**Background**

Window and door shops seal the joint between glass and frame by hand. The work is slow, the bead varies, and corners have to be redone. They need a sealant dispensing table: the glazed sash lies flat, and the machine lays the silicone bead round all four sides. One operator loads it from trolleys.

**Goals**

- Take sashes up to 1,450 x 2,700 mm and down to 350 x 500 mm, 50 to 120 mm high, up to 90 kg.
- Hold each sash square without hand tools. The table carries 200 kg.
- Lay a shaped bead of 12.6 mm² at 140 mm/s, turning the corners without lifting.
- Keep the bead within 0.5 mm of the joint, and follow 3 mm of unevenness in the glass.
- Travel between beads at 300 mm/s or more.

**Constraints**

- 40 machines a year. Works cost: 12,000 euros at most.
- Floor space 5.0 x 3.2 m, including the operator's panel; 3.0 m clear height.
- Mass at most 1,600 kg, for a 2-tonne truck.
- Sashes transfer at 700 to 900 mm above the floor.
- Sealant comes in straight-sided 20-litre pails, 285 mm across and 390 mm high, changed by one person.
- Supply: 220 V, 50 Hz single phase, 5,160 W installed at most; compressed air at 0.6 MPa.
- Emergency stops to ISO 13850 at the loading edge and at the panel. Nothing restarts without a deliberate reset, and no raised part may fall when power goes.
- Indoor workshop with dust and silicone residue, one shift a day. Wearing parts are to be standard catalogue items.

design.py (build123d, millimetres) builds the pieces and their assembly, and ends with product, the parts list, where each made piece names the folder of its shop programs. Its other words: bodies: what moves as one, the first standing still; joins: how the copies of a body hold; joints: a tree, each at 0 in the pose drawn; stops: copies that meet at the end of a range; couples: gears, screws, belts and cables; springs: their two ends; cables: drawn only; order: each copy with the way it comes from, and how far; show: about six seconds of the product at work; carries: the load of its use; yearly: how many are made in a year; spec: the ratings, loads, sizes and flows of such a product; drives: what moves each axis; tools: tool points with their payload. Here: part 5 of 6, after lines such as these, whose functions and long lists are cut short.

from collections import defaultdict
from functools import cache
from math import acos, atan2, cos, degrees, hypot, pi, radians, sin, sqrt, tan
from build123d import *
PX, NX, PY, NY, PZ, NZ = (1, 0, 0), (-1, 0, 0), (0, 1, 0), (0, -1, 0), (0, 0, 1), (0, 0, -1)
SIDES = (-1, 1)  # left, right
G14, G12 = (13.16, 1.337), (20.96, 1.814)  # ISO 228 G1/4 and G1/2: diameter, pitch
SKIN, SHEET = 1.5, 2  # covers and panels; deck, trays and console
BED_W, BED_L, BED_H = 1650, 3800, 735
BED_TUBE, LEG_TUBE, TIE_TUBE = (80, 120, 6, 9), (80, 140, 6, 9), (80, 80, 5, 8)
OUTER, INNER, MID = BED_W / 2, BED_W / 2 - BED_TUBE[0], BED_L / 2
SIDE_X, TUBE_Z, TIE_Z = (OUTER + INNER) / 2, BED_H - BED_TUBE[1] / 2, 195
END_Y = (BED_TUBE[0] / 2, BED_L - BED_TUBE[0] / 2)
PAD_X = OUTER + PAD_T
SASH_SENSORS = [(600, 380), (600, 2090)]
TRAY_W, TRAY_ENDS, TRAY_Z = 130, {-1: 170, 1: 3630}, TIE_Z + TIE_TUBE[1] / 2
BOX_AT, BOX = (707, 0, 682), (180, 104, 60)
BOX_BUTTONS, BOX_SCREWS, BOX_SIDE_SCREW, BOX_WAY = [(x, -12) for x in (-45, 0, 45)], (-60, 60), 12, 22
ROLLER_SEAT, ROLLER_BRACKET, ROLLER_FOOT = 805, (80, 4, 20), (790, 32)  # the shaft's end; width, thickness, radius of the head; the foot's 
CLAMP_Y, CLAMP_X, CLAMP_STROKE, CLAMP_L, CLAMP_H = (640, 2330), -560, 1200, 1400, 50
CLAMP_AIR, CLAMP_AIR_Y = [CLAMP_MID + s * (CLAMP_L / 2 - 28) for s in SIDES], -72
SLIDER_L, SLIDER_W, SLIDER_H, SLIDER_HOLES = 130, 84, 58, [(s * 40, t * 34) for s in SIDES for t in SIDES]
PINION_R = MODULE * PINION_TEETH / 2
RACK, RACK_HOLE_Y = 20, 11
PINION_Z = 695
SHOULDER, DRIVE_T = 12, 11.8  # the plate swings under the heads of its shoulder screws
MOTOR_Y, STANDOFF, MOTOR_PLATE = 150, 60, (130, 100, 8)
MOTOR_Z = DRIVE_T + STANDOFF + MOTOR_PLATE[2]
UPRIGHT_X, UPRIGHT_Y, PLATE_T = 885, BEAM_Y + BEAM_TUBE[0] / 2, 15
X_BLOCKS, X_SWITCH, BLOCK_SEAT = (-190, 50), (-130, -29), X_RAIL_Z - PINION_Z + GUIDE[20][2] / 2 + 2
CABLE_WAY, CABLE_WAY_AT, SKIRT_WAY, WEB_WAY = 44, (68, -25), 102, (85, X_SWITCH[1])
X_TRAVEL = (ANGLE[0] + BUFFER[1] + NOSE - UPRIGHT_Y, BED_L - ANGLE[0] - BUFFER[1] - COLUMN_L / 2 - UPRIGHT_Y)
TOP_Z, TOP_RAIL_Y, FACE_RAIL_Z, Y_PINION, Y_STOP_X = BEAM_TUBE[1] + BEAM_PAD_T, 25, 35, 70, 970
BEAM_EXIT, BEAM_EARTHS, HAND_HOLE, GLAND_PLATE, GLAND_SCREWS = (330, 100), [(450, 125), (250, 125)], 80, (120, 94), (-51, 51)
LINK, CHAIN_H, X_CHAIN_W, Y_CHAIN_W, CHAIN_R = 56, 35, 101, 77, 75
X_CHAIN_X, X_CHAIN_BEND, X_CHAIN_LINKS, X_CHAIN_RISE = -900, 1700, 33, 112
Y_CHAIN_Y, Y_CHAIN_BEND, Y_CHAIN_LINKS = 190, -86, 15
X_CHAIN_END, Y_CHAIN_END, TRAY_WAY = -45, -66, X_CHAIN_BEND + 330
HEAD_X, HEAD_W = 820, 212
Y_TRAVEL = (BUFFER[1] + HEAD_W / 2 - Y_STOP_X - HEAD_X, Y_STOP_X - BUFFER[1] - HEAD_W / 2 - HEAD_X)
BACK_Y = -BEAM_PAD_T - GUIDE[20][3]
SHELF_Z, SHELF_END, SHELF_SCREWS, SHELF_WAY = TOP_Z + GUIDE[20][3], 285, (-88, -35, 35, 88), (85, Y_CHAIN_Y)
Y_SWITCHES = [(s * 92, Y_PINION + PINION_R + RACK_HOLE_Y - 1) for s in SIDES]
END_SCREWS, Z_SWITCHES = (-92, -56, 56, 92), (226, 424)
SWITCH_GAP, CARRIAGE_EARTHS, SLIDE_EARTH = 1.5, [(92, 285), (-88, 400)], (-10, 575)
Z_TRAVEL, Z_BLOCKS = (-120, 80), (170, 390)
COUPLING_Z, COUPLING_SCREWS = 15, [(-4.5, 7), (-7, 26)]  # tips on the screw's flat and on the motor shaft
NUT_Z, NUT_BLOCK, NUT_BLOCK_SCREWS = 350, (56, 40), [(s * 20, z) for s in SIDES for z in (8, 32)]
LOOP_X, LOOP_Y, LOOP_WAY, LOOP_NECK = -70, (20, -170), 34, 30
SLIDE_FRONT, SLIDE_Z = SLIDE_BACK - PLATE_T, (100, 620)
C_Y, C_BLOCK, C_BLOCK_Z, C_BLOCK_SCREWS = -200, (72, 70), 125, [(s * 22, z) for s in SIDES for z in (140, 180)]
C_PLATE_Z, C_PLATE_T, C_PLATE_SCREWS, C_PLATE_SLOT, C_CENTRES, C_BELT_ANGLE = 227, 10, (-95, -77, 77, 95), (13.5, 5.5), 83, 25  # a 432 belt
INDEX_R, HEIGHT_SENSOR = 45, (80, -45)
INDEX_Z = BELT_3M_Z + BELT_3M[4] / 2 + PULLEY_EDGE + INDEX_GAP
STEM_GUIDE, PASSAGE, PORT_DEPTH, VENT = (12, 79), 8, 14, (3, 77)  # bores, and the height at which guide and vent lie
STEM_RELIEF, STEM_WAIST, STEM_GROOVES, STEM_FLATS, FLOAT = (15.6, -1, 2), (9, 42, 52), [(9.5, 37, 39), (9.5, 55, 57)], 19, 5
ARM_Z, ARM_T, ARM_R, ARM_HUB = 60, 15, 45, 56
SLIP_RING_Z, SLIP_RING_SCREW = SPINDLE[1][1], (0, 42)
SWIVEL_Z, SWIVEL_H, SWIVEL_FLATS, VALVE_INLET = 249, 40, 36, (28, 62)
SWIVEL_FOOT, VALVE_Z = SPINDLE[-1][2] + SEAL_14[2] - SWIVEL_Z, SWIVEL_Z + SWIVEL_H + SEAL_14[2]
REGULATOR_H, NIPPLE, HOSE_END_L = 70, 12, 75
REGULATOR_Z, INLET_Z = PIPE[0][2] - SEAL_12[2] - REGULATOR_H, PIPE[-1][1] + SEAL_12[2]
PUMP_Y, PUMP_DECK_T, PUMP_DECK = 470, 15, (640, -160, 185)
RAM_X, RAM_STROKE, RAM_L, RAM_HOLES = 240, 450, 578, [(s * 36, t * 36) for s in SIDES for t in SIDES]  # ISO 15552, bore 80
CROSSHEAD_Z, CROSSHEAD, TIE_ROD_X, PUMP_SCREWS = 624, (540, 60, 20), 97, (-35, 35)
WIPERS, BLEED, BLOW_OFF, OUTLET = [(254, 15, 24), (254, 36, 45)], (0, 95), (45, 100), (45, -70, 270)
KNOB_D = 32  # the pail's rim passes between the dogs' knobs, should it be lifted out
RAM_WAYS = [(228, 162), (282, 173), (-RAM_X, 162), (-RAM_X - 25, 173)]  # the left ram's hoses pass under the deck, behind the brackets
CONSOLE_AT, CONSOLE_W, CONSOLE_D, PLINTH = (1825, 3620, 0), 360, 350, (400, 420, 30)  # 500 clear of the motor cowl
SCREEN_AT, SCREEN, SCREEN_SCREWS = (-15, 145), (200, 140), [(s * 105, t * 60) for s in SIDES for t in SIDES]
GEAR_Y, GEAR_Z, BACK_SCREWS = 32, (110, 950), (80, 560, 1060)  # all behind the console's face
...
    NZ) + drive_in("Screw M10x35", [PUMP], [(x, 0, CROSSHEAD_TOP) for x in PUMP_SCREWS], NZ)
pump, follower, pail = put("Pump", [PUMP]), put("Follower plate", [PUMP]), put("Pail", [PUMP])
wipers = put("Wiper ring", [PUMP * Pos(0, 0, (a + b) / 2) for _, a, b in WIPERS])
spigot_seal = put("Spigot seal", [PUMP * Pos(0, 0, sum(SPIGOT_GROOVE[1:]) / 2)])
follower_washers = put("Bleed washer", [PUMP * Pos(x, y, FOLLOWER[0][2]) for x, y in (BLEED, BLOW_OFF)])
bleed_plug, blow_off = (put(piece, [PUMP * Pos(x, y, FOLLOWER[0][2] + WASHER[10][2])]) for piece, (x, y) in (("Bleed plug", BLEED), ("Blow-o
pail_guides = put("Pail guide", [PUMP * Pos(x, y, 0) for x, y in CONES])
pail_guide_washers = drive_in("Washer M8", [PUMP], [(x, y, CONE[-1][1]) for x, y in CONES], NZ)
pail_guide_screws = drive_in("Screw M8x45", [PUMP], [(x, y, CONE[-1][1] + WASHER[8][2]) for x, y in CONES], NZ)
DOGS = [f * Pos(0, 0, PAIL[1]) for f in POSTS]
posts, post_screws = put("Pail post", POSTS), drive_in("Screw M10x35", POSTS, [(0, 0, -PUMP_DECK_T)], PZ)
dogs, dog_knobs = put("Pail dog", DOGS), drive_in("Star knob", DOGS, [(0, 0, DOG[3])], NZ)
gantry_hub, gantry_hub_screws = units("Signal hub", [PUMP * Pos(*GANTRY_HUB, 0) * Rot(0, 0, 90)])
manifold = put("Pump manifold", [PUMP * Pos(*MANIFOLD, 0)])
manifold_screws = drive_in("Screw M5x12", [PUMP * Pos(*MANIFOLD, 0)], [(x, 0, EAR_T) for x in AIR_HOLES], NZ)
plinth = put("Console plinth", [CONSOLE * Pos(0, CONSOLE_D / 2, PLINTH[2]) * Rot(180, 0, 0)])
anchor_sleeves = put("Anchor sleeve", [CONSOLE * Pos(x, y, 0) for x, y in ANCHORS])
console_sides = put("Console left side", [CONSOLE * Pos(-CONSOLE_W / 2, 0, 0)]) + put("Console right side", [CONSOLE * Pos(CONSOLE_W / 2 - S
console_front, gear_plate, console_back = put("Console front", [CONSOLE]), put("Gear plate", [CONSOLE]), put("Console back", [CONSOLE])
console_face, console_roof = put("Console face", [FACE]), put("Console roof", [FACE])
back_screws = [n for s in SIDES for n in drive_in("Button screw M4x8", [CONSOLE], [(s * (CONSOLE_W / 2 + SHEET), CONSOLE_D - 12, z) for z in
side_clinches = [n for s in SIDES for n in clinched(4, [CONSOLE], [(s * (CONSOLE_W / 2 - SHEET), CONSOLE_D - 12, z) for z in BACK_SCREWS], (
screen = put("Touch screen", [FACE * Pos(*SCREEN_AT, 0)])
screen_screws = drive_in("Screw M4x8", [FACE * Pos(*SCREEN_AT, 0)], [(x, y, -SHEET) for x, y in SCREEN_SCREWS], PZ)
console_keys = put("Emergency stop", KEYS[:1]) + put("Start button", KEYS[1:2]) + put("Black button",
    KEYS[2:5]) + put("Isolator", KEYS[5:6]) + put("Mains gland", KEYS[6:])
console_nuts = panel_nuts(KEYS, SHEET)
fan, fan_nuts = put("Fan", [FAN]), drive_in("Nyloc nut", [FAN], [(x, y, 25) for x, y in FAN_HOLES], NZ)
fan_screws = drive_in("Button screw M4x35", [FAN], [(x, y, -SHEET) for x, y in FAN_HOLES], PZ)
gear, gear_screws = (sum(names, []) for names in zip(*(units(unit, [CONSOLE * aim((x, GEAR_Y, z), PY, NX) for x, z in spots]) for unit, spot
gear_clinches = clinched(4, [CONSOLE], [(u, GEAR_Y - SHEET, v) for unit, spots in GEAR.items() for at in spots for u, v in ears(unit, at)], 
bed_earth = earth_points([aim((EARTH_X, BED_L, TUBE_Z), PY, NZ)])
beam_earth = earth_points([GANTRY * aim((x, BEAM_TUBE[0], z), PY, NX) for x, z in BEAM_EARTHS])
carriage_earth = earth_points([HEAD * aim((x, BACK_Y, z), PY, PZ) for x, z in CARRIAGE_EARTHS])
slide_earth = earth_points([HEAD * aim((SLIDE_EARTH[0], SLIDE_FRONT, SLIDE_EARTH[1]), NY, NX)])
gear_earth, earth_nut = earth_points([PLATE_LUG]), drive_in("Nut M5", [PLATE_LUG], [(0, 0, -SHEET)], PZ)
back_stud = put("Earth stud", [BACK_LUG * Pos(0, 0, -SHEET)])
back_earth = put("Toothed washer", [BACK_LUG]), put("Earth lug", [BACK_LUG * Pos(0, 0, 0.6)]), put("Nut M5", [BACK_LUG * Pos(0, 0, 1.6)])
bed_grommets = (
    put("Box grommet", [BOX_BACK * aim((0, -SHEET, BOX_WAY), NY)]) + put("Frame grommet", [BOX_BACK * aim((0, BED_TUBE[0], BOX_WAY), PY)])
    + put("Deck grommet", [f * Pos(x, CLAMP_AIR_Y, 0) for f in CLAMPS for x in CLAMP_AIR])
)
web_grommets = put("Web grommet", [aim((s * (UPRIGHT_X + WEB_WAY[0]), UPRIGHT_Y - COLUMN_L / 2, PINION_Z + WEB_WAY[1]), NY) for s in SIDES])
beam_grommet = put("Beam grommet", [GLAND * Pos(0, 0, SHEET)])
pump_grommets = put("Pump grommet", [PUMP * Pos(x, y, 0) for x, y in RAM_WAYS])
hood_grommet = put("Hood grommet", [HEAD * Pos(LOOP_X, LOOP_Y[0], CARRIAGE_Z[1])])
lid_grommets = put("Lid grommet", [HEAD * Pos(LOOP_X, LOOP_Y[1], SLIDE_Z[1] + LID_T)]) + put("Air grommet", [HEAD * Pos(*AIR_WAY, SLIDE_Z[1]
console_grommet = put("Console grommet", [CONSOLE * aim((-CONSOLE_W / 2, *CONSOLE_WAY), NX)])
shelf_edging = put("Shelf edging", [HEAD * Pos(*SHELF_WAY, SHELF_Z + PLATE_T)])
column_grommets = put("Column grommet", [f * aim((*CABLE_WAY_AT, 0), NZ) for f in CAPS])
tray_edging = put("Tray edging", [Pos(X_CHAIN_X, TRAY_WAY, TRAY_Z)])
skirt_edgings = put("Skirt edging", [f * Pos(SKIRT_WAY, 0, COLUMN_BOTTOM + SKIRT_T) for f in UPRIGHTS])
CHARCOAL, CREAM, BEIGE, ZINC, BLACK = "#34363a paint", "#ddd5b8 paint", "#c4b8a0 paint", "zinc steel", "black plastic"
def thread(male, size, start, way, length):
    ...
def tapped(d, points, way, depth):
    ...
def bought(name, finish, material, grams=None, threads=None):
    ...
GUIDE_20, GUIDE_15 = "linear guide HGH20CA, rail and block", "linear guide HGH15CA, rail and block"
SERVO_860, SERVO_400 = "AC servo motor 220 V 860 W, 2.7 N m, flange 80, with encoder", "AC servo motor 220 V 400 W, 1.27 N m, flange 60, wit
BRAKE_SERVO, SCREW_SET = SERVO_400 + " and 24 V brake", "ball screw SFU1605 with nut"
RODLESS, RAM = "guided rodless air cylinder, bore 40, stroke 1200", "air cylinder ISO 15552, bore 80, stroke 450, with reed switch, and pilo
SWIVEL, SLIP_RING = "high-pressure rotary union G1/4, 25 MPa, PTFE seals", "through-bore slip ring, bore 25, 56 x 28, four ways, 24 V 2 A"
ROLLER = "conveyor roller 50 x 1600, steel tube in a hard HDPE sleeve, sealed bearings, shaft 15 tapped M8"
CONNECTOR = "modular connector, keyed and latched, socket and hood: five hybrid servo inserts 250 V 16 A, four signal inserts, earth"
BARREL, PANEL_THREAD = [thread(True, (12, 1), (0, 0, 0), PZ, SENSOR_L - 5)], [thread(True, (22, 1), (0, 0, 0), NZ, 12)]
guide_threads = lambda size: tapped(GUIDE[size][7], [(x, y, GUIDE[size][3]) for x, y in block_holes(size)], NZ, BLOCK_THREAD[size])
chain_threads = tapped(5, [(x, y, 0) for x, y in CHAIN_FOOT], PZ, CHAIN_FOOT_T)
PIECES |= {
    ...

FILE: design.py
    "Standoff": bought("hexagon standoff M6 x 60, male and female", ZINC, "steel",
        threads=[thread(True, (6, 1), (0, 0, 0), NZ, 10)] + tapped(6, [(0, 0, STANDOFF)], NZ, 14)),
    "Star knob": bought(f"star knob {KNOB_D} with stud M8 x 25", BLACK, "steel", 28, [thread(True, (8, 1.25), (0, 0, 0), NZ, 25)]),
    "Roller": bought(ROLLER, "#d4524c plastic", "HDPE", 5000),
    "Roller shaft": bought(ROLLER, ZINC, "steel", 2200, [t for s in SIDES for t in tapped(8, [(0, 0, s * ROLLER_SEAT)], (0, 0, -s), 16)]),
    "Spigot seal": {"bought": "ORING 36x3"},
    "Wiper ring": bought("wiper lip ring for a 20 L pail's follower, EPDM, 292 free", "black rubber", "rubber EPDM"),
    "Shoulder screw": bought("shoulder screw ISO 7379, 10 x 12, M8", "blackened steel", "steel", threads=[thread(True, (8, 1.25), (0, 0, -SHOULDER), NZ, 13)]),
    "Pulley washer": bought("shaft end washer 6.6 x 28 x 3", ZINC, "steel"),
    "Pusher pad": bought("self-adhesive rubber strip 80 x 4, cut to 291", "#3a2c30 plastic", "rubber"),
    "Key 6x20": bought("parallel key DIN 6885 A 6x6x20", "steel", "steel"),
    "Key 6x16": bought("parallel key DIN 6885 A 6x6x16", "steel", "steel"),
    "Locknut M12": bought("bearing locknut M12 x 1", "blackened steel", "steel", threads=[thread(False, (12, 1), (0, 0, 0), PZ, 8)]),
    "Locknut M20": bought("bearing locknut KM4, M20 x 1", "steel", "steel", threads=[thread(False, (20, 1), (0, 0, 0), PZ, 6)]),
    "Buffer": bought("polyurethane buffer 30 x 20, 90 Shore A, 20 J, on an M6 stud", "black rubber", "rubber", 25, [thread(True, (6, 1), (0, 0, 0), NZ, 10)]),
    "X rail": bought(GUIDE_20, "steel", "steel"),
    "Y rail": bought(GUIDE_20, "steel", "steel"),
    "Z rail": bought(GUIDE_15, "steel", "steel"),
    "Guide block 20": bought(GUIDE_20, "steel", "steel", 300, guide_threads(20)),
    "Guide block 15": bought(GUIDE_15, "steel", "steel", 180, guide_threads(15)),
    "X rack": bought("gear rack, module 1.5, 20 x 20, run of 3480", "blackened steel", "steel"),
    "Y rack": bought("gear rack, module 1.5, 20 x 20, run of 1850", "blackened steel", "steel"),
    "Ball screw": bought(SCREW_SET, "steel", "steel", 750, [thread(True, (12, 1), (0, 0, STAND_Z - 1), PZ, 13)]),
    "Ball nut": bought(SCREW_SET, "steel", "steel", 190),
    "Jaw coupling": bought("jaw coupling D30 L35, bores 10 and 14, set screws", "aluminium", "aluminium",
        50, tapped(5, [(-15, 0, z) for _, z in COUPLING_SCREWS], PX, 8)),
    "Pinion pulley": bought("timing pulley HTD 5M, 110 teeth, bore 20, without flanges", "blackened steel", "cast iron"),
    "Motor pulley": bought("timing pulley HTD 5M, 26 teeth, bore 19", "steel", "steel", threads=tapped(5, [(-17.5, 0, 15)], PX, 8)),
    "Spindle pulley": bought("timing pulley HTD 3M, 128 teeth, bore 20, one flange", "aluminium", "aluminium"),
    "Swivel motor pulley": bought("timing pulley HTD 3M, 32 teeth, bore 14, one flange", "steel", "steel", threads=tapped(5, [(-13, 0, 12)], PX, 6)),
    "Belt 5M": bought("timing belt HTD 670-5M-15", "black rubber", "rubber", 41),
    "Belt 3M": bought("timing belt HTD 432-3M-9", "black rubber", "rubber", 11),
    "Servo 860 W": bought(SERVO_860, "black paint", "steel", 2300),
    "Servo 860 W rotor": bought(SERVO_860, "steel", "steel", 700),
    "Servo 400 W": bought(SERVO_400, "black paint", "steel", 1000),
    "Servo 400 W rotor": bought(SERVO_400, "steel", "steel", 300),
    "Brake servo 400 W": bought(BRAKE_SERVO, "black paint", "steel", 1450),
    "Brake servo 400 W rotor": bought(BRAKE_SERVO, "steel", "steel", 350),
    "X chain": bought("energy chain 25 x 89, R75, 39 links, fixed end with strain-relief comb", BLACK, "PA6", 2600, chain_threads),
    "Y chain": bought("energy chain 25 x 65, R75, 21 links, fixed end with strain-relief comb", BLACK, "PA6", 1200, chain_threads),
    "X chain end": bought("moving end bracket with strain-relief comb for energy chain 25 x 89", BLACK, "PA6", 75),
    "Y chain end": bought("moving end bracket with strain-relief comb for energy chain 25 x 65", BLACK, "PA6", 60),
    "Clamp cylinder": bought(RODLESS, "aluminium", "aluminium", 6500),
    "Clamp slider": bought(RODLESS, "#ddd5b8 paint", "aluminium", 1100, tapped(6, [(x, y, SLIDER_H) for x, y in SLIDER_HOLES], NZ, 12)),
    "Ram cylinder": bought(RAM, "aluminium", "aluminium", 4300, tapped(10, [(x, y, 0) for x, y in RAM_HOLES], PZ, 18)),
    "Ram rod": bought(RAM, "chrome", "steel", 2600, [thread(True, (20, 1.5), (0, 0, CROSSHEAD_Z), PZ, 40)]),
    "Pump": bought("air-driven piston pump for sealant, 35:1, 21 MPa, with outlet gauge, bleed valve and 24 MPa relief valve", "#23262e paint", "steel", 16000,
                   tapped(10, [(x, 0, CROSSHEAD_Z) for x in PUMP_SCREWS], NZ, 18) + [thread(True, G12, OUTLET, PZ, 14)]),
    "Pail": bought("straight-sided sealant pail 285 x 390, empty", "white plastic", "HDPE", 1100) | {"prop": True},
    "Blow-off valve": bought("air check valve M10 with push-in fitting, 1 MPa", "brass", "brass", 45, [thread(True, (10, 1.5), (0, 0, 0), NZ, 12)]),
    "Hose end": bought("hose end G1/2 with 60 degree cone seat and live swivel, 25 MPa", "brass", "brass", 220, [thread(False, G12, (0, 0, 0), PZ, NIPPLE)]),
    "Valve hose": bought("high-pressure braided PTFE hose DN8, 25 MPa, with G1/4 swivel nuts on 60 degree cones", "stainless steel", "stainless steel 304", 110,
        [thread(False, G14, (VALVE_INLET[0], 0, VALVE_Z + VALVE_INLET[1]), NZ, 10), thread(False, G14, (0, 0, REGULATOR_Z - NIPPLE), PZ, 10)]),
    "Inlet valve": bought("air-operated ball valve G1/2, 25 MPa", "#c3aede paint", "stainless steel 304", 800,
        [thread(False, G12, (0, 0, 0), PZ, 14), thread(True, G12, (0, 0, 68), PZ, 14)]),
    "Regulator": bought("sealant pressure regulator G1/2, 25 MPa in, 5 MPa out", "stainless steel", "stainless steel 304", 1400,
        [thread(True, G14, (0, 0, 0), NZ, NIPPLE), thread(False, G12, (0, 0, REGULATOR_H), NZ, PORT_DEPTH)]),
    "Dispensing valve": bought("air-operated snuff-back dispensing valve, 25 MPa", "aluminium", "aluminium", 450,
        [thread(True, G14, at, NZ, NIPPLE) for at in ((0, 0, 0), (VALVE_INLET[0], 0, VALVE_INLET[1]))]),
    "Swivel body": bought(SWIVEL, "blackened steel", "stainless steel 304", 280, [thread(False, G14, (0, 0, SWIVEL_H), NZ, PORT_DEPTH)]),
    "Swivel rotor": bought(SWIVEL, "stainless steel", "stainless steel 304", 70, [thread(True, G14, (0, 0, SWIVEL_FOOT), NZ, NIPPLE)]),
    "Slip ring rotor": bought(SLIP_RING, "aluminium", "aluminium", 40, tapped(5, [(-21, 0, 4)], PX, 8.4)),
    "Slip ring stator": bought(SLIP_RING, BLACK, "PA6", 70),
    "Base socket": bought(CONNECTOR, "grey paint", "aluminium", 600),
    "Base plug": bought(CONNECTOR, "grey paint", "aluminium", 550),
    "Air unit": bought("air filter-regulator with gauge, pressure switch and 24 V soft-start dump valve", "dark grey plastic", "aluminium", 900),
    "Pump manifold": bought("pump air control block: two regulators, 0.65 MPa safety valve, 24 V ram valve with vented centre, pump and blow-off valves", "dark grey plastic", "aluminium", 1200),
    "Solenoid valve": bought("solenoid valve 5/3, centre vented, 24 V 3 W, with regulator and throttles", "aluminium", "aluminium", 200),
    "Pilot valves": bought("two solenoid valves 3/2 on one base, 24 V 3 W each", "aluminium", "aluminium", 200),
    "Signal hub": bought("fieldbus I/O module, 24 V, with eight M8 connectors", "dark grey plastic", "PA6", 180),
    "Proximity switch": bought("inductive proximity switch M12, 24 V, range 4 mm", "chrome", "brass", 30, BARREL),
    "Optical sensor": bought("reflective laser sensor M12, 24 V", "chrome", "brass", 30, BARREL),
    "Start button": bought("push button 22 mm, 24 V, green", "#1f9d57 plastic", "PA6", 30, PANEL_THREAD),
    "Black button": bought("push button 22 mm, 24 V, black", BLACK, "PA6", 30, PANEL_THREAD),
    "Emergency stop": bought("emergency stop button 22 mm, 24 V, two break contacts", "#d8352b plastic", "PA6", 50, PANEL_THREAD),
    "Isolator": bought("two-pole isolator switch 230 V 32 A", "#d8352b plastic", "PA6", 90, PANEL_THREAD),
    "Mains gland": bought("cable gland, 22 mm", BLACK, "PA6", 15, PANEL_THREAD),
    "Panel nut": bought("panel nut M22 x 1", BLACK, "PA6", 2, [thread(False, (22, 1), (0, 0, 0), PZ, 5)]),
    "Touch screen": bought("touch panel 10 inch, 24 V 10 W", "#3c4046 plastic", "ABS", 1000, tapped(4, [(x, y, 0) for x, y in SCREEN_SCREWS], PZ, 7.5)),
    "Fan": bought("fan 120 x 25, 24 V 4 W", BLACK, "PBT-GF30", 160),
    "Servo drive": bought("servo drive 220 V 1 kW, 14 A peak, with braking resistor and safe torque off", "dark grey plastic", "ABS V0", 1200),
    "Motion controller": bought("five-axis motion controller, 24 V 15 W", "light grey plastic", "ABS V0", 900),
    "Safety relay": bought("two-channel safety relay, 24 V, with monitored reset, instant and 0.5 s delayed contacts", "yellow plastic", "ABS V0", 220),
    "Power supply": bought("power supply 230 V to 24 V, 10 A, with four outputs fused at 2 to 4 A", "aluminium", "aluminium", 800),
    "Breaker": bought("two-pole circuit breaker 230 V C25", "white plastic", "PA6 V0", 250),
    "Control breaker": bought("two-pole circuit breaker 230 V C6", "white plastic", "PA6 V0", 200),
    "Mains filter": bought("mains filter 250 V 30 A", "zinc steel", "steel", 450),
    "Contactor": bought("contactor 25 A, 24 V coil", "light grey plastic", "PA6 V0", 400),
    "Brake relay": bought("relay 24 V, 6 A, with surge suppressor", "light grey plastic", "PA6 V0", 60),
    "Earth lug": bought("ring terminal M5, 6 mm2", "zinc steel", "copper", 3),
    "Terminal strip": bought("terminal strip 32 A with earth bar and five two-pole fuse terminals, gG 10 A", "grey plastic", "PA6 V0", 450),
}

# Bodies and joins


def of(unit, *parts):
    return [name for part in parts for name in unit[part]]


def pairs(how, first, second):
    """Joins each of second to its share of first, in turn."""
    return [[name, first[k * len(first) // len(second)], how] for k, name in enumerate(second)]


REDUCTIONS = {"left X": left_unit, "right X": right_unit, "Y": y_unit}
CLAMP_NAMES, DOG_NAMES = ("front clamp", "rear clamp"), ("left dog", "right dog")
ON_PINION, ON_MOTOR = ("shaft", "inner", "sleeve", "key", "pulley", "washer", "end_screw"), ("rotor", "motor_pulley", "set_screw")
standing = lambda unit: of(unit, *(part for part in unit if part not in ON_PINION + ON_MOTOR))
two = lambda names, k: names[2 * k : 2 * k + 2]

BODIES = {
    "bed": legs,
    "gantry": x_blocks + side_plates + webs + column_gussets + column_caps + beam_feet + dowels + cap_washers + cap_bolts
    + x_block_screws + x_switches + x_switch_nuts + cowls + cowl_screws
    + skirts + skirt_screws + sum(skirt_clinches, []) + skirt_edgings + chain_ends[:1] + chain_end_screws[:2] + beam + beam_caps + beam_cap_screws
    + gland_plate + gland_screws + beam_pads + brackets + y_rails + y_rail_pins + y_rail_screws + y_rack + y_rack_screws
    + end_stops[4:] + end_stop_washers[8:] + end_stop_screws[8:] + buffers[4:] + beam_tray + beam_tray_screws
    + chains[1:] + chain_screws[2:] + standing(left_unit) + standing(right_unit)
    + pump_deck + pump_deck_screws + ram_cylinders + ram_screws + pail + pail_guides + pail_guide_washers + pail_guide_screws + posts + post_screws + dog_knobs
    + column_grommets + beam_grommet + web_grommets + pump_grommets + gantry_hub + gantry_hub_screws + manifold + manifold_screws + sum(beam_earth, []),

    "carriage": y_blocks + carriage_plate + shelf + hood + hood_cheeks + hood_grommet + shelf_screws + y_block_screws + hood_screws
    + y_switches + y_switch_nuts + z_switches + z_switch_nuts + head_hub + head_hub_screws
    + chain_ends[1:] + chain_end_screws[2:] + standing(y_unit) + risers + riser_dowels + z_rails + z_rail_screws + lower_plate
    + upper_plate + lower_screws + upper_screws + tail_outer + thrust_outer
    + motor_stand + z_stator + z_motor_screws + z_buffers + shelf_edging + sum(carriage_earth, []),
    "slide": z_blocks + slide_plate + head_cover + head_lid + lid_grommets + z_block_washers + z_block_screws + ball_nut + nut_block + nut_screws
    + nut_block_screws + lid_screws + cover_screws + slide_hub + slide_hub_screws
    + slide_valve + slide_valve_screws + spindle_block + c_plate + fork + spindle_block_screws + c_plate_screws
    + fork_screws + c_outer + c_stator + c_motor_screws + c_belt + strikers + striker_screws + slip_stator + slip_tab_screw
    + index_switch + index_nut + height_sensor + height_nut + swivel_body + swivel_seals[1:] + valve + valve_hose + regulator
    + feed_pipe + pipe_nut + pipe_seals + inlet_valve + hose_ends[:1] + c_plate_washers + belt_guard + belt_guard_screws + sum(slide_earth, []),
    "spindle": spindle + gallery_plugs + passage_plug + c_inner + spindle_spacer + spindle_pulley + spindle_locknut + spindle_key + swivel_rotor + swivel_seals[:1]
    + slip_rotor + slip_set_screw + sensor_arm + arm_screw + edge_sensor + edge_nut + stem_pin + nozzle_spring,
    "nozzle": stem + nozzle + union_nut + stem_seals,
    "Z screw": ball_screw + tail_inner + thrust_inner + screw_locknut + coupling + coupling_screws + z_rotor,
    "C motor": c_rotor + c_motor_pulley + c_set_screw,
    "ram": ram_rods + crosshead + rod_nuts + tie_rods + crosshead_screws + pump + follower + wipers + spigot_seal
    + follower_washers + bleed_plug + blow_off + hose_ends[1:],
    **{name: [clamp_sliders[k], pushers[k], pusher_pads[k], *pusher_screws[4 * k : 4 * k + 4]] for k, name in enumerate(CLAMP_NAMES)},
    **{name: [dog] for name, dog in zip(DOG_NAMES, dogs)},
    **{f"{name} pinion": of(unit, *ON_PINION) for name, unit in REDUCTIONS.items()},
    **{f"{name} motor": of(unit, *ON_MOTOR) for name, unit in REDUCTIONS.items()},
    **{f"roller {k + 1}": [roller] for k, roller in enumerate(rollers)},
}

STRIP_LEGS = [0, 4, 7, 3, 1, 0, 2, 1, 3, 2, 4, 5, 5, 6, 6, 7]
# Frames: MIG fillets; console: TIG, its gear plate spot welded. Screws without a lock washer or lock nut are set with threadlocker.
# Every joint of the sealant line is pulled up on a bonded seal or a cone; the swivel and the hose's nuts take up where the threads stop.
JOINS = (
    pairs("weld", feet, legs) + pairs("weld", legs, foot_gussets) + pairs("weld", feet, foot_gussets) + pairs("weld", side_beams, legs) + pairs("weld", side_beams, pads)
    + [[tie, legs[k + 4 * s], "weld"] for k, tie in enumerate(cross_ties) for s in (0, 1)]
    + [[tie, legs[k + k // 3 + s], "weld"] for k, tie in enumerate(side_ties) for s in (0, 1)]
    + [[cross, side, "weld"] for cross in end_beams + members for side in side_beams]
    + [[cross, legs[3 * k + 4 * s], "weld"] for k, cross in enumerate(end_beams) for s in (0, 1)]
    + [[strip, legs[k], "weld"] for strip, k in zip(strips, STRIP_LEGS)]
    + pairs("glue", pushers, pusher_pads) + pairs("weld", plinth, anchor_sleeves)
    + pairs("weld", side_plates, webs) + pairs("weld", side_plates, column_gussets) + pairs("weld", side_plates, column_caps)
    + pairs("weld", column_caps, webs) + pairs("weld", column_caps, column_gussets) + pairs("press", column_caps[:1], dowels)
    + pairs("weld", beam, beam_feet + beam_pads + brackets) + pairs("weld", hood, hood_cheeks) + pairs("press", carriage_plate, riser_dowels)
    + [join for unit in REDUCTIONS.values() for join in pairs("press", unit["cartridge"], unit["outer"]) + pairs("press", unit["shaft"], unit["inner"])]
    + pairs("press", ball_screw, tail_inner + thrust_inner) + pairs("press", pads, x_rail_pins) + pairs("press", beam_pads, y_rail_pins)
    + pairs("press", follower, wipers) + pairs("press", pump, spigot_seal)  # the rings are stretched into their grooves
    + pairs("press", box_back, box_clinches) + pairs("press", console_sides, side_clinches)
    + pairs("press", gear_plate, gear_clinches) + pairs("press", console_back, back_stud)
    + pairs("press", skirts[:1], skirt_clinches[0]) + pairs("press", skirts[1:], skirt_clinches[1])
    + pairs("press", spindle_block, c_outer) + pairs("press", spindle, c_inner + gallery_plugs + passage_plug + stem_pin) + pairs("rests", pump_deck, pail)
    + [[sheet, side, "weld"] for sheet in plinth + console_front + console_face + console_roof + gear_plate for side in console_sides]
)

# Axes


def spot(frame, x=0, y=0, z=0):
    return [round(v, 3) for v in (frame * Pos(x, y, z)).position]


def joint(name, kind, on, moves, frame, axis=None, span=None, **more):
    return {"name": name, "type": kind, "on": on, "moves": moves, "at": spot(frame), "axis": list(axis or Plane(frame).z_dir),
        **({"range": list(span)} if span else {}), **more}


JOINTS = [
    joint("X", "slide", "bed", "gantry", X_RAILS[0] * Pos(UPRIGHT_Y - MID, 0, 0), PY, X_TRAVEL),
    joint("Y", "slide", "gantry", "carriage", Y_RAILS[0] * Pos(HEAD_X, 0, 0), PX, Y_TRAVEL),
    joint("Z", "slide", "carriage", "slide", Z_AXIS * Pos(0, 0, NUT_Z), PZ, Z_TRAVEL),
    joint("C", "hinge", "slide", "spindle", C_AXIS * Pos(0, 0, C_BLOCK_Z + C_BLOCK[1] / 2), NZ, (0, 360)),
    joint("nozzle float", "slide", "spindle", "nozzle", C_AXIS * Pos(0, 0, ARM_Z), PZ, (0, FLOAT)),
    joint("ram", "slide", "gantry", "ram", RAMS[0] * Pos(0, 0, RAM_L), PZ, (0, RAM_STROKE)),
    *[joint(name, "slide", "bed", name, f, PX, (0, CLAMP_STROKE)) for name, f in zip(CLAMP_NAMES, PUSHERS)],
    *[joint(name, "hinge", "gantry", name, f, holds_by=[knob, dog]) for name, f, knob, dog in zip(DOG_NAMES, DOGS, dog_knobs, dogs)],
    joint("Z screw", "hinge", "carriage", "Z screw", Z_AXIS * Pos(0, 0, STAND_Z)),
    joint("C motor", "hinge", "slide", "C motor", C_MOTOR),
    *[joint(f"{name} {part}", "hinge", on, f"{name} {part}", f * Pos(0, y, z))
      for name, on, f in zip(REDUCTIONS, ("gantry", "gantry", "carriage"), DRIVES) for part, y, z in (("pinion", 0, 0), ("motor", MOTOR_Y, MOTOR_Z))],
    *[joint(f"roller {k + 1}", "hinge", "bed", f"roller {k + 1}", f) for k, f in enumerate(ROLLERS)],
]
STOPS = [
    ("X", X_TRAVEL[0], side_plates[0], buffers[0]), ("X", X_TRAVEL[1], side_plates[0], buffers[1]),
    ("Y", Y_TRAVEL[0], shelf[0], buffers[4]), ("Y", Y_TRAVEL[1], shelf[0], buffers[5]),
    ("Z", Z_TRAVEL[0], strikers[0], z_buffers[0]), ("Z", Z_TRAVEL[1], strikers[2], z_buffers[2]),
    *[("nozzle float", at, stem[0], stem_pin[0]) for at in (0, FLOAT)],
    *[("ram", at, ram_rods[0], ram_cylinders[0]) for at in (0, RAM_STROKE)],
    *[(name, at, slider, cylinder) for name, slider, cylinder in zip(CLAMP_NAMES, clamp_sliders, clamp_cylinders) for at in (0, CLAMP_STROKE)],
]
# Each drive plate swings 0.5 about its pivot screw, and its 290 N spring holds the pinion in the rack; it stands fixed here
COUPLES = [
    *[{"follows": f"{name} pinion", "drive": axis, "ratio": way * degrees(1 / PINION_R), "between": unit["shaft"] + [rack]}
      for (name, unit), axis, way, rack in zip(REDUCTIONS.items(), "XXY", (-1, 1, 1), x_racks + y_rack)],
    *[{"follows": f"{name} motor", "drive": f"{name} pinion", "between": of(unit, "motor_pulley", "pulley"), "belt": unit["belt"][0]}
        for name, unit in REDUCTIONS.items()],
    {"follows": "Z screw", "drive": "Z", "ratio": -360 / 5, "between": ball_screw + ball_nut, "unit": True},
    {"follows": "C motor", "drive": "C", "between": c_motor_pulley + spindle_pulley, "belt": c_belt[0]},
]
DRIVEN = [  # rack axes: 2.7 N m x 110 / 26 / 15 mm x 0.9 a motor; Z: 1.27 N m on a lead of 5; C: 1.27 N m x 4; air at 0.6 MPa
    {"joint": "X", "by": of(left_unit, "stator", "rotor"), "rated": 1350, "peak": 4000, "speed": 333},  # both motors together, coupled in the controller
    {"joint": "Y", "by": of(y_unit, "stator", "rotor"), "rated": 675, "peak": 2000, "speed": 333},
    {"joint": "Z", "by": z_stator + z_rotor, "rated": 1400, "peak": 4200, "speed": 100, "brake": True},
    {"joint": "C", "by": c_stator + c_rotor, "rated": 4.8, "peak": 14, "speed": 300},
    {"joint": "ram", "by": ram_cylinders[:1] + ram_rods[:1], "rated": 6000, "peak": 6000, "speed": 30},  # both cylinders together
    # A sash of 90 kg slides across the hard sleeves at about 250 N; each clamp is set down to suit at its valve
    *[{"joint": name, "by": by, "rated": 680, "peak": 750, "speed": 300} for name, *by in zip(CLAMP_NAMES, clamp_cylinders, clamp_sliders)],
]

# Cables and hoses. One air line loops across the head cover, and the rest arch over its lid

SERVO_CABLE, BUS, LEAD, AIR, PILOT = (10, "black rubber"), (6, "black rubber"), (4, "black rubber"), (8, "#2a62b8 plastic"), (6, "black rubber")
POWER, EARTH, MAINS, SEALANT = (7, "grey plastic"), (5, "#9bb62e plastic"), (11, "black rubber"), (22, "#e6e0cc plastic")
THIN_AIR = (4, "black plastic")


def loom(body, frame, corners, radius, side=PX):
    """Stations along corners that are rounded to radius: body, point, heading and side."""
    corners = [Vector(spot(frame, *c)) for c in corners]
    ways = [(b - a).normalized() for a, b in zip(corners, corners[1:])]
    side = Vector(side)
    stations = [(body, corners[0], ways[0], side)]
    for corner, a, b in zip(corners[1:], ways, ways[1:]):
        back = radius * tan(radians(a.get_angle(b)) / 2)
        stations.append((body, corner - a * back, a, side))
        side = side.rotate(Axis((0, 0, 0), a.cross(b)), a.get_angle(b))
        stations.append((body, corner + b * back, b, side))
    return stations + [(body, corners[-1], ways[-1], side)]


def lane(stations, u=0, v=0):
    """One cable of a loom, u to its side and v across."""
    return [(body, p + side * u + way.cross(side) * v, way) for body, p, way, side in stations]


def run(kind, body, frame, *corners):
    return lane(loom(body, frame, corners, 3.4 * kind[0]))


def free(body, frame, *points):
    """Where a cable hangs free: points, each with its heading."""
    return [(body, Vector(spot(frame, *p)), Vector(way).normalized()) for p, way in points]


def cable(kind, *stretches):
    points = sum(stretches, [])
    points = [p for p, after in zip(points, points[1:]) if (after[1] - p[1]).length > 1] + points[-1:]
    return {"d": kind[0], "finish": kind[1], "through": [[body, [round(c, 2) for c in p], [round(c, 4) + 0 for c in way]] for body, p, way in points]}


def lead(kind, body, frame, *corners):
    return cable(kind, run(kind, body, frame, *corners))


def out_of_console(kind, u, v, *corners):
    """From a unit down to its lane in the console's outlet."""
    x, y, z = corners[-1][0], CONSOLE_WAY[0] + u, CONSOLE_WAY[1] + v
    return run(kind, "bed", CONSOLE, *corners, (x, y, corners[-1][2]), (x, y, z), (-CONSOLE_W / 2 - 15, y, z))


def from_face(kind, at, behind, unit, x, z):
    """From a device in the console's face down to the front of controller or relay."""
    tail, knee = ((CONSOLE.inverse() * FACE * Pos(*at, -back)).position for back in (behind, 65))
    return lead(kind, "bed", CONSOLE, tail, knee, (knee.X, 280, 1090), (x, 280, z), (x, GEAR_Y + UNITS[unit][2], z))


def from_lug(body, point, k):
    """Out of the barrel of an earth point's lug."""
    place = PLACES["Earth lug"][int(point[1][k].rpartition("-")[2]) - 1]
    return free(body, place, ((LUG, 0, 3.5), Plane(place).x_dir))


def to_lug(body, point, k):
    return [(body, p, -way) for _, p, way in from_lug(body, point, k)]


def switch_lead(k):
    """From an X switch through the web and up the column."""
    s, (y, z) = SIDES[k], X_SWITCH
    x, way = WEB_WAY[0], CABLE_WAY_AT[0]
    corners = [(PAD_X + 8 + SENSOR_L - UPRIGHT_X, y, z), (x, y, z), (x, -78, z), (x, -78, 220), (way, -s * 8, 236), (way, -s * 8, 345), (0, -s * 8, 345)]
    return run(LEAD, "gantry", Pos(0, UPRIGHT_Y, PINION_Z), *[(s * (UPRIGHT_X + x), y, z) for x, y, z in corners])


CHAIN_Z, WAY_X = TRAY_Z + CHAIN_H / 2, UPRIGHT_X + CABLE_WAY_AT[0]
FLOOR_X, FLOOR_Z, X_TOP = SOCKET_X - 20, MAINS[0] / 2, CHAIN_Z + 2 * CHAIN_R + X_CHAIN_RISE

SOCKET_Y, SOCKET_Z = END_Y[1] - UNITS["Base socket"][0] / 2, TIE_Z - TIE_TUBE[1] / 2 - 21
PLUG_OUT, PLUG_UP = MOTOR_Z + 86, MOTOR_Y - 54  # of a reduction unit's motor
PLUG_X, PLUG_Z, Y_PLUG_Z = UPRIGHT_X + PLUG_OUT, PINION_Z + PLUG_UP, SHELF_Z + PLATE_T + PLUG_OUT
LOW_Y, EXIT_Z = SHEET + CHAIN_H / 2, BEAM_EXIT[1]
HIGH_Y, TURN_Y = LOW_Y + 2 * CHAIN_R, UPRIGHT_Y + 28
TO_PLUG = loom("bed", FLOOR, [(CONSOLE_AT[0] - 405, 4060, FLOOR_Z), (FLOOR_X, 4060, FLOOR_Z), (FLOOR_X, 3975, FLOOR_Z)], 85, NY) + loom(
    "bed", FLOOR, [(FLOOR_X, 3965, FLOOR_Z), (FLOOR_X, 3920, FLOOR_Z), (FLOOR_X, 3900, SOCKET_Z), (FLOOR_X, 2 * END_Y[1] - SOCKET_Y + PLUG_L, SOCKET_Z)], 45)
FROM_SOCKET = loom("bed", FLOOR, [(FLOOR_X, SOCKET_Y, SOCKET_Z), (FLOOR_X, 3680, SOCKET_Z), (FLOOR_X, 3660, FLOOR_Z), (FLOOR_X, 3610, FLOOR_Z)], 45)
UNDER_DECK = loom("bed", FLOOR, [(FLOOR_X, SOCKET_Y, SOCKET_Z), (FLOOR_X, 3640, SOCKET_Z), (FLOOR_X, 3640, 610), (FLOOR_X, 700, 610)], 40)
X_LOOM = (
    loom("bed", FLOOR, [(FLOOR_X, 3590, FLOOR_Z), (FLOOR_X, 2330, FLOOR_Z), (X_CHAIN_X, 2330, FLOOR_Z), (X_CHAIN_X, TRAY_WAY + 15, FLOOR_Z),
        (X_CHAIN_X, TRAY_WAY + 15, CHAIN_Z), (X_CHAIN_X, X_CHAIN_BEND - CHAIN_R, CHAIN_Z), (X_CHAIN_X, X_CHAIN_BEND - CHAIN_R, CHAIN_Z + 2 * CHAIN_R),
        (X_CHAIN_X, X_CHAIN_BEND, CHAIN_Z + 2 * CHAIN_R)], CHAIN_R)
    + loom("gantry", FLOOR, [(X_CHAIN_X, X_CHAIN_BEND + (X_CHAIN_LINKS - 4) * LINK, X_TOP), (X_CHAIN_X, TURN_Y, X_TOP), (X_CHAIN_X - 53, TURN_Y, X_TOP)], 53)
    + loom("gantry", FLOOR, [(X_CHAIN_X - 53, TURN_Y, X_TOP), (-UPRIGHT_X - SKIRT_WAY, TURN_Y, X_TOP), (-UPRIGHT_X - SKIRT_WAY, TURN_Y, 570)], 34, PY)
)
COLUMN = loom("gantry", Pos(0, UPRIGHT_Y, 0), [(-992, 62, 760), (-992, 62, 884), (-WAY_X, -CABLE_WAY_AT[1], 935), (-WAY_X, -CABLE_WAY_AT[1], 1065),
    (-850, 0, 1065), (-700, 0, 1065)], 45)
BEAM_OUT = loom("gantry", GANTRY, [(150, 50, EXIT_Z), (BEAM_EXIT[0], 50, EXIT_Z), (BEAM_EXIT[0], 126, EXIT_Z)], 45, NZ)
Y_LOOM = (
    loom("gantry", GANTRY * Pos(Y_CHAIN_BEND, Y_CHAIN_Y, 0), [(220, 0, LOW_Y), (-CHAIN_R, 0, LOW_Y), (-CHAIN_R, 0, HIGH_Y), (0, 0, HIGH_Y)], CHAIN_R, PY)
    + loom("carriage", HEAD, [(Y_CHAIN_END, Y_CHAIN_Y, HIGH_Y), (*SHELF_WAY, HIGH_Y), (*SHELF_WAY, 295)], 34, PY)
)
ARCH_TOP, ARCH_HALF = 785, (LOOP_Y[0] - LOOP_Y[1]) / 2
OVER_HEAD = [
    (body, Vector(spot(HEAD, LOOP_X, y, z)), Vector(way), Vector(PX))
    for body, y, z, way in (("carriage", LOOP_Y[0], ARCH_TOP - ARCH_HALF, PZ), ("carriage", LOOP_Y[0] - ARCH_HALF, ARCH_TOP, NY),
        ("slide", LOOP_Y[1], ARCH_TOP - ARCH_HALF, NZ), ("slide", LOOP_Y[1], SLIDE_Z[1] - 2, NZ))
]
DRIVE_X, (DRIVE_LOW, DRIVE_HIGH) = [x for x, _ in GEAR["Servo drive"]], (520, 680)
HUB_TOP = UNITS["Signal hub"][2]
HUB_FACE, VALVE_FACES = CLAMP_FACES[0] - HUB_TOP, [y - UNITS["Solenoid valve"][2] for y in CLAMP_FACES]
HUB_Y, FROM_MANIFOLD = PUMP_Y + GANTRY_HUB[1], MANIFOLD[0] + 38
SLIDE_PORT_Y, HEAD_PORT_Y = SLIDE_FRONT - HUB_TOP, BACK_Y + HUB_TOP
RAM_PORT_Y, RAM_CHECK_Y, CLAMP_PORT_Z, HUB_Z, LUG_Z = 57, 72, BED_H + SHEET + 30, PUMP_DECK_T + HUB_TOP, 4.1
# Where each line lies: in the console's outlet, across connector and X chain, in the bundle through column and beam, across the Y chain, and in the arch
OUTLET_LANE = {"left X": (-11, 11), "right X": (0, 11), "Y": (11, -11), "Z": (-11, 0), "C": (0, -11), "bus": (11, 11), "earth": (0, 19.5),
    "bed bus": (11, 0), "stop": (0, 0), "dump": (0, -19.5), "bed earth": (-11, -11)}
X_LANE = {"left X": 38, "right X": 27, "Y": 16, "Z": 5, "C": -6, "air": -16.5, "bus": -25, "earth": -32, "bed bus": 48, "stop": 56, "dump": 63, "bed earth": 70}
BUNDLE = {"right X": (5.5, 9.5), "Y": (-5.5, 9.5), "Z": (0, 0), "C": (-11, 0), "air": (-5.5, -9.5), "bus": (5.5, -9.5), "earth": (10, 0)}
Y_LANE = {"Y": -25, "bus": -15.5, "earth": -8.5, "Z": 1, "C": 12, "air": 21.5}
ARCH_LANE = {"Z": (5.5, 5), "C": (-5.5, 4), "air": (0, -8), "bus": (8, -5), "earth": (-8, -6)}


def air_coil(z):
    return [((MANIFOLD[0] - 30 * cos(k * pi / 2), 160 - 30 * sin(k * pi / 2), z + 5 * k), (9.4 * sin(k * pi / 2), -9.4 * cos(k * pi / 2), 1)) for k in range(2, 20)]


def to_plug(kind, line, *corners):
    """From a unit in the console to the base plug."""
    return cable(kind, out_of_console(kind, *OUTLET_LANE[line], *corners), lane(TO_PLUG, X_LANE[line]))


def to_gantry(line):
    """From the base socket to the foot of the left column."""
    return lane(FROM_SOCKET, X_LANE[line]) + lane(X_LOOM, X_LANE[line])


def through_beam(kind, line, y, *corners):
    """Up the left column, out of the beam's back as far as y, and on."""
    u, v = BUNDLE[line]
    x, z = BEAM_EXIT[0] - v, EXIT_Z - u
    return lane(COLUMN, u, v) + lane(BEAM_OUT, u, v) + run(kind, "gantry", GANTRY, (x, 126, z), (x, y, z), *corners)


def to_carriage(line):
    """A servo cable from the base socket through both chains and the shelf."""
    y = Y_CHAIN_Y + Y_LANE[line]
    return to_gantry(line) + through_beam(SERVO_CABLE, line, y, (215, y, LOW_Y), (170, y, LOW_Y)) + lane(Y_LOOM, Y_LANE[line])


def through_hood(kind, line, z, *corners):
    """From the shelf, across at height z, and out of the hood."""
    y, (u, v) = Y_CHAIN_Y + Y_LANE[line], ARCH_LANE[line]
    return run(kind, "carriage", HEAD, (SHELF_WAY[0], y, 310), (SHELF_WAY[0], y, z), (LOOP_X + u, LOOP_Y[0] + v, z), (LOOP_X + u, LOOP_Y[0] + v, 545), *corners)


def clamp_hoses(k):
    y, valve = CLAMP_Y[k] + CLAMP_AIR_Y, CLAMP_FACES[k] - 20
    return [lead(PILOT, "bed", FLOOR, (BED_VALVE + s * 8, valve, 640), (BED_VALVE + s * 8, valve, 598), (x, y, 598), (x, y, CLAMP_PORT_Z), (x, CLAMP_Y[k] - 40, CLAMP_PORT_Z))
        for s, x in zip(SIDES, CLAMP_AIR)]


# Supply: 220 V 50 Hz, 24 A, in 3 x 4 mm2 from the cord through isolator, breaker C25, filter and contactor to the terminal strip.
#   From there 3 x 1 mm2 behind a 10 A fuse to each of the five servo drives (5 A, 14 A peak).
#   24 V 10 A from the power supply, tapped ahead of the contactor through a breaker C6, in four fused ways: controller with screen and, through the
#   bus cables, the four signal hubs; safety relay; fan; the drives' logic, which keeps the encoders counting while the contactor is open.
#   Earth: from the cord to the earth bar; from there to gear plate, console back, bed and beam, and on from beam to carriage and slide.
#   Air, 0.6 MPa, from the air unit: the two clamp valves, and the pump manifold, which feeds ram, pump, blow-off and the slide's pilot valves.
#   The shop's hose plugs into the air unit. Every cable from the console ends in the base plug.
# Motors: drives 1 to 5 feed left X, right X, Y, Z and C, each by one hybrid cable (4 x 0.75 mm2 with earth, brake pair 0.34 mm2, encoder pair).
#   Z brake, 24 V 0.4 A: from the safety relay's delayed contact through the brake relay, which drive 4 works, to that drive's motor plug and the brake pair.
# Bed hub: two start buttons, two sash sensors, two clamp valves. Gantry hub: two X switches, pail switch, manifold solenoids.
# Head hub: two Y switches, two Z switches. Slide hub: index switch, height sensor, edge sensor (through the slip ring), pilot valves of dispensing and inlet valve.
# Both emergency stops go in two channels to the safety relay. At once it tells the controller, which brakes all axes on the drives' resistors, and cuts the
#   valves' 24 V (a pair of its own in the bus cables) and the dump valve; 0.5 s later it drops contactor, torque and Z brake. Only the reset button arms it again.
CABLES = [
    cable(SEALANT, free("ram", HOSE_ENDS[1], ((0, 0, HOSE_END_L), PZ)), free("ram", PUMP, ((70, -110, CROSSHEAD_TOP), (0, -1, 6))),
        free("slide", HOSE_ENDS[0], ((0, 0, HOSE_END_L), NZ))),
    # Motors
    *[to_plug(SERVO_CABLE, line, (x, 160, DRIVE_LOW), (x, 160, 440)) for line, x in zip((*REDUCTIONS, "Z", "C"), DRIVE_X)],
    cable(SERVO_CABLE, to_gantry("left X"),
        run(SERVO_CABLE, "gantry", Pos(0, UPRIGHT_Y, 0), (-1010, 78, 670), (-1010, 78, 750), (-PLUG_X, 0, 750), (-PLUG_X, 0, PLUG_Z))),
    cable(SERVO_CABLE, to_gantry("right X"), lane(COLUMN, *BUNDLE["right X"]), run(SERVO_CABLE, "gantry", Pos(0, UPRIGHT_Y, 0),
        (0, -30, 1055), (WAY_X, -28, 1055), (WAY_X, -28, 935), (990, -62, 880), (990, -62, 750), (PLUG_X, 0, 750), (PLUG_X, 0, PLUG_Z))),
    cable(SERVO_CABLE, to_carriage("Y"), run(SERVO_CABLE, "carriage", HEAD, (SHELF_WAY[0], Y_CHAIN_Y + Y_LANE["Y"], 310),
        (SHELF_WAY[0], Y_CHAIN_Y + Y_LANE["Y"], Y_PLUG_Z), (SHELF_WAY[0], 90, Y_PLUG_Z), (0, 90, Y_PLUG_Z), (0, Y_PINION + PLUG_UP, Y_PLUG_Z))),
    cable(SERVO_CABLE, to_carriage("Z"), through_hood(SERVO_CABLE, "Z", 445, (0, 25, 630), (0, 25, 692), (0, -36, 692))),
    cable(SERVO_CABLE, to_carriage("C"), through_hood(SERVO_CABLE, "C", 457), lane(OVER_HEAD, *ARCH_LANE["C"]),
        free("slide", C_MOTOR, ((0, 38, 290), NZ), ((0, 38, 82), NZ))),
    # Bus and stop circuit
    to_plug(BUS, "bus", (-93, 82, 820)), to_plug(BUS, "bed bus", (-31, 82, 820)), to_plug(BUS, "stop", (70, 142, 820)), to_plug(LEAD, "dump", (77, 142, 808)),
    cable(BUS, to_gantry("bus"), through_beam(BUS, "bus", HUB_Y, (285, HUB_Y, 90), (285, HUB_Y, HUB_Z))),
    cable(BUS, run(BUS, "gantry", GANTRY, (250, HUB_Y - 15, HUB_Z), (250, HUB_Y - 15, 70), (250, 260, 70), (215, 174.5, LOW_Y), (170, 174.5, LOW_Y)),
        lane(Y_LOOM, Y_LANE["bus"]), run(BUS, "carriage", HEAD, (85, 174.5, 305), (85, 174.5, 330), (50, 150, 345), (65, 30, 385), (65, HEAD_PORT_Y, 385))),
    cable(BUS, run(BUS, "carriage", HEAD, (45, HEAD_PORT_Y, 400), (45, 15, 400), (-62, 15, 400), (-62, 15, 530)), lane(OVER_HEAD, *ARCH_LANE["bus"]),
        run(BUS, "slide", HEAD, (-62, -165, 615), (-62, -165, 592), (SLIDE_HUB[0], -143, 592), (SLIDE_HUB[0], -143, 565))),
    cable(BUS, lane(UNDER_DECK, X_LANE["bed bus"]), run(BUS, "bed", FLOOR, (548, 690, 610), (548, 520, 610), (480, 520, 665), (480, HUB_FACE, 665))),
    cable(BUS, lane(UNDER_DECK, X_LANE["stop"]),
        run(BUS, "bed", FLOOR, (556, 690, 610), (556, 330, 610), (BOX_AT[0], 180, 706), (BOX_AT[0], -32, 706), (BOX_AT[0], -32, 679))),
    lead(LEAD, "bed", FLOOR, (563, SOCKET_Y, SOCKET_Z), (563, 3690, SOCKET_Z), (630, 3690, 120), (630, 3830, 120), (630, 3830, TUBE_Z), (AIR_UNIT_X + 34, 3830, TUBE_Z)),
    # Earth
    to_plug(EARTH, "bed earth", (100, 77, 170)), to_plug(EARTH, "earth", (85, 77, 170)),
    lead(EARTH, "bed", FLOOR, (570, SOCKET_Y, SOCKET_Z), (570, 3705, SOCKET_Z), (EARTH_X, 3705, SOCKET_Z), (EARTH_X, BED_L + LUG_Z, SOCKET_Z),
        (EARTH_X, BED_L + LUG_Z, TUBE_Z - LUG)),
    cable(EARTH, to_gantry("earth"), through_beam(EARTH, "earth", 150, (380, 150, 115)), to_lug("gantry", beam_earth, 0)),
    cable(EARTH, from_lug("gantry", beam_earth, 1), lane(Y_LOOM, Y_LANE["earth"]),
        run(EARTH, "carriage", HEAD, (85, 181.5, 305), (85, 181.5, 325), (100, 155, 325), (100, 30, 328)), to_lug("carriage", carriage_earth, 0)),
    cable(EARTH, from_lug("carriage", carriage_earth, 1), free("carriage", HEAD, ((-78, 14, 503), PZ)), lane(OVER_HEAD, *ARCH_LANE["earth"]),
        to_lug("slide", slide_earth, 0)),
    cable(EARTH, run(EARTH, "bed", CONSOLE, (BACK_EARTH[0], 77, 190), (BACK_EARTH[0], CONSOLE_D - LUG_Z, 190), (BACK_EARTH[0], CONSOLE_D - LUG_Z, 300)),
        to_lug("bed", back_earth, 0)),
    lead(EARTH, "bed", CONSOLE, (GEAR_EARTH[0], GEAR_Y + LUG_Z, 205), (GEAR_EARTH[0], GEAR_Y + LUG_Z, GEAR_EARTH[1] - LUG)),
    lead(EARTH, "bed", CONSOLE, (125, ISOLATOR_AT[0] - 5, 190), (125, 77, 190)),
    # Switches, sensors and solenoids
    *[lead(LEAD, "bed", FLOOR, (BOX_AT[0] + x, -32, 679), (BOX_AT[0] + x, -32, 701), (BOX_AT[0] + x / 9, -32, 701), (BOX_AT[0] + x / 9, 110, 701),
        (443 + x / 6, 450, 690), (443 + x / 6, HUB_FACE, 690)) for x, _ in BOX_BUTTONS[::2]],
    lead(LEAD, "bed", FLOOR, (*SASH_SENSORS[0], 694), (*SASH_SENSORS[0], 660), (465, 480, 660), (465, HUB_FACE, 660)),
    lead(LEAD, "bed", FLOOR, (*SASH_SENSORS[1], 694), (*SASH_SENSORS[1], 610), (SASH_SENSORS[1][0], 545, 610), (485, 545, 688), (485, HUB_FACE, 688)),
    lead(LEAD, "bed", FLOOR, (BED_VALVE, VALVE_FACES[0], 695), (BED_VALVE, 545, 695), (420, 545, 690), (420, HUB_FACE, 690)),
    lead(LEAD, "bed", FLOOR, (BED_VALVE, VALVE_FACES[1], 695), (BED_VALVE, 2230, 695), (380, 2230, 695), (380, 2230, 610), (380, 530, 610), (420, 530, 665),
        (420, HUB_FACE, 665)),
    cable(LEAD, switch_lead(0), lane(BEAM_OUT, 0, 17.5), run(LEAD, "gantry", GANTRY, (312.5, 135, EXIT_Z), (312.5, 150, EXIT_Z), (312.5, 230, 125),
        (312.5, HUB_Y - 15, 125), (225, HUB_Y - 15, 125), (225, HUB_Y - 15, HUB_Z))),
    cable(LEAD, switch_lead(1), run(LEAD, "gantry", GANTRY, (500, 60, EXIT_Z), (347.5, 60, EXIT_Z),
        (347.5, HUB_Y + 8, EXIT_Z), (225, HUB_Y + 8, EXIT_Z), (225, HUB_Y + 8, HUB_Z))),
    lead(LEAD, "gantry", PUMP, (RAM_X, -49, 62), (RAM_X, -88, 62), (RAM_X, -88, HUB_TOP)),
    lead(LEAD, "gantry", PUMP, (289, 108, 70), (311, 108, 70), (311, -88, 70), (270, -88, 70), (270, -88, HUB_TOP)),
    *[lead(LEAD, "carriage", HEAD, (x, y, TOP_Z + RACK + SWITCH_GAP + SENSOR_L), (x, y, 305), (HEAD_HUB[0] + s * 18, 30, 366), (HEAD_HUB[0] + s * 18, HEAD_PORT_Y, 366))
        for s, (x, y) in zip(SIDES, Y_SWITCHES)],
    lead(LEAD, "carriage", HEAD, (0, -3.5, Z_SWITCHES[0]), (0, 12, Z_SWITCHES[0]), (-35, 12, 235), (-35, -28, 235), (-35, -28, 330), (-10, 10, 385),
        (37, 10, 385), (37, HEAD_PORT_Y, 385)),
    lead(LEAD, "carriage", HEAD, (0, -3.5, Z_SWITCHES[1]), (0, 25, Z_SWITCHES[1]), (HEAD_HUB[0], 25, 432), (HEAD_HUB[0], HEAD_PORT_Y, 432)),
    lead(LEAD, "slide", HEAD, (55, SLIDE_PORT_Y, 490), (55, -180, 490), (-52, -180, 490), (-52, -163, 490)),
    lead(LEAD, "slide", HEAD, (65, SLIDE_PORT_Y, 490), (65, C_Y - INDEX_R, 490), (0, C_Y - INDEX_R, 420), (0, C_Y - INDEX_R, INDEX_Z + SENSOR_L)),
    lead(LEAD, "slide", HEAD, (HEIGHT_SENSOR[0], SLIDE_PORT_Y, 490), (HEIGHT_SENSOR[0], C_Y + HEIGHT_SENSOR[1], 490),
        (HEIGHT_SENSOR[0], C_Y + HEIGHT_SENSOR[1], C_PLATE_Z - 25 + SENSOR_L)),
    lead(LEAD, "slide", HEAD, (75, SLIDE_PORT_Y, 505), (75, -275, 505), (60, -275, 400), (60, -275, SLIP_RING_Z + 18), (60, C_Y, SLIP_RING_Z + 18), (28, C_Y, SLIP_RING_Z + 18)),
    lead(LEAD, "spindle", C_AXIS, (0, -21, SLIP_RING_Z + 4), (0, -ARM_R, SLIP_RING_Z + 4), (0, -ARM_R, ARM_Z - 32 + SENSOR_L)),
    # Air
    cable(AIR, run(AIR, "bed", FLOOR, (AIR_UNIT_X - 34, 3835, 685), (430, 3835, 685), (430, 3835, FLOOR_Z), (430, 3780, FLOOR_Z), (483.5, 3700, FLOOR_Z), (483.5, 3650, FLOOR_Z)),
        lane(X_LOOM, X_LANE["air"]), through_beam(AIR, "air", 250, (355, 330, PUMP_DECK_T + 40), (355, PUMP_Y + MANIFOLD[1], PUMP_DECK_T + 40),
        (FROM_MANIFOLD, PUMP_Y + MANIFOLD[1], PUMP_DECK_T + 40))),
    lead(PILOT, "bed", FLOOR, (AIR_UNIT_X - 34, 3815, 665), (410, 3815, 665), (410, 3815, 140), (410, 3640, 140), (410, 3640, 610), (410, 2200, 610),
        (BED_VALVE, 2200, 655), (BED_VALVE, VALVE_FACES[1], 655)),
    lead(PILOT, "bed", FLOOR, (BED_VALVE + 20, 2272, 660), (330, 2272, 660), (330, 2240, 585), (330, 490, 585), (BED_VALVE, 490, 655), (BED_VALVE, VALVE_FACES[0], 655)),
    *clamp_hoses(0), *clamp_hoses(1),
    lead(PILOT, "gantry", PUMP, (RAM_X, 100, 20), (RAM_X, RAM_CHECK_Y, 20)),
    lead(PILOT, "gantry", PUMP, (RAM_X, 110, 140), (RAM_X, 110, RAM_L - 20), (RAM_X, RAM_PORT_Y, RAM_L - 20)),
    # These two pass under the deck: the pail slides out over them
    lead(PILOT, "gantry", PUMP, (228, 140, 25), (*RAM_WAYS[0], 25), (*RAM_WAYS[0], -38), (*RAM_WAYS[2], -38), (*RAM_WAYS[2], 20), (-RAM_X, RAM_CHECK_Y, 20)),
    lead(PILOT, "gantry", PUMP, (282, 140, 25), (*RAM_WAYS[1], 25), (*RAM_WAYS[1], -38), (*RAM_WAYS[3], -38), (*RAM_WAYS[3], 150),
        (-RAM_X, 110, 300), (-RAM_X, 110, RAM_L - 20), (-RAM_X, RAM_PORT_Y, RAM_L - 20)),
    # From each ram's upper port to its check valve, which opens when the ram is driven down
    *[lead(THIN_AIR, "gantry", PUMP, (s * RAM_X, 52, RAM_L - 27), (s * RAM_X, 52, 30)) for s in SIDES],
    # A twin spiral hose, which the ram draws out: to the pump, and to the blow-off, which lets air in under the follower as it rises
    cable(AIR, free("gantry", PUMP, ((280, 128, 140), PZ), *air_coil(215)[:9]),
        free("ram", PUMP, *air_coil(215)[9:], ((150, 190, 480), (-1, 0, 1)), ((0, 70, CROSSHEAD_Z - 50), NY))),
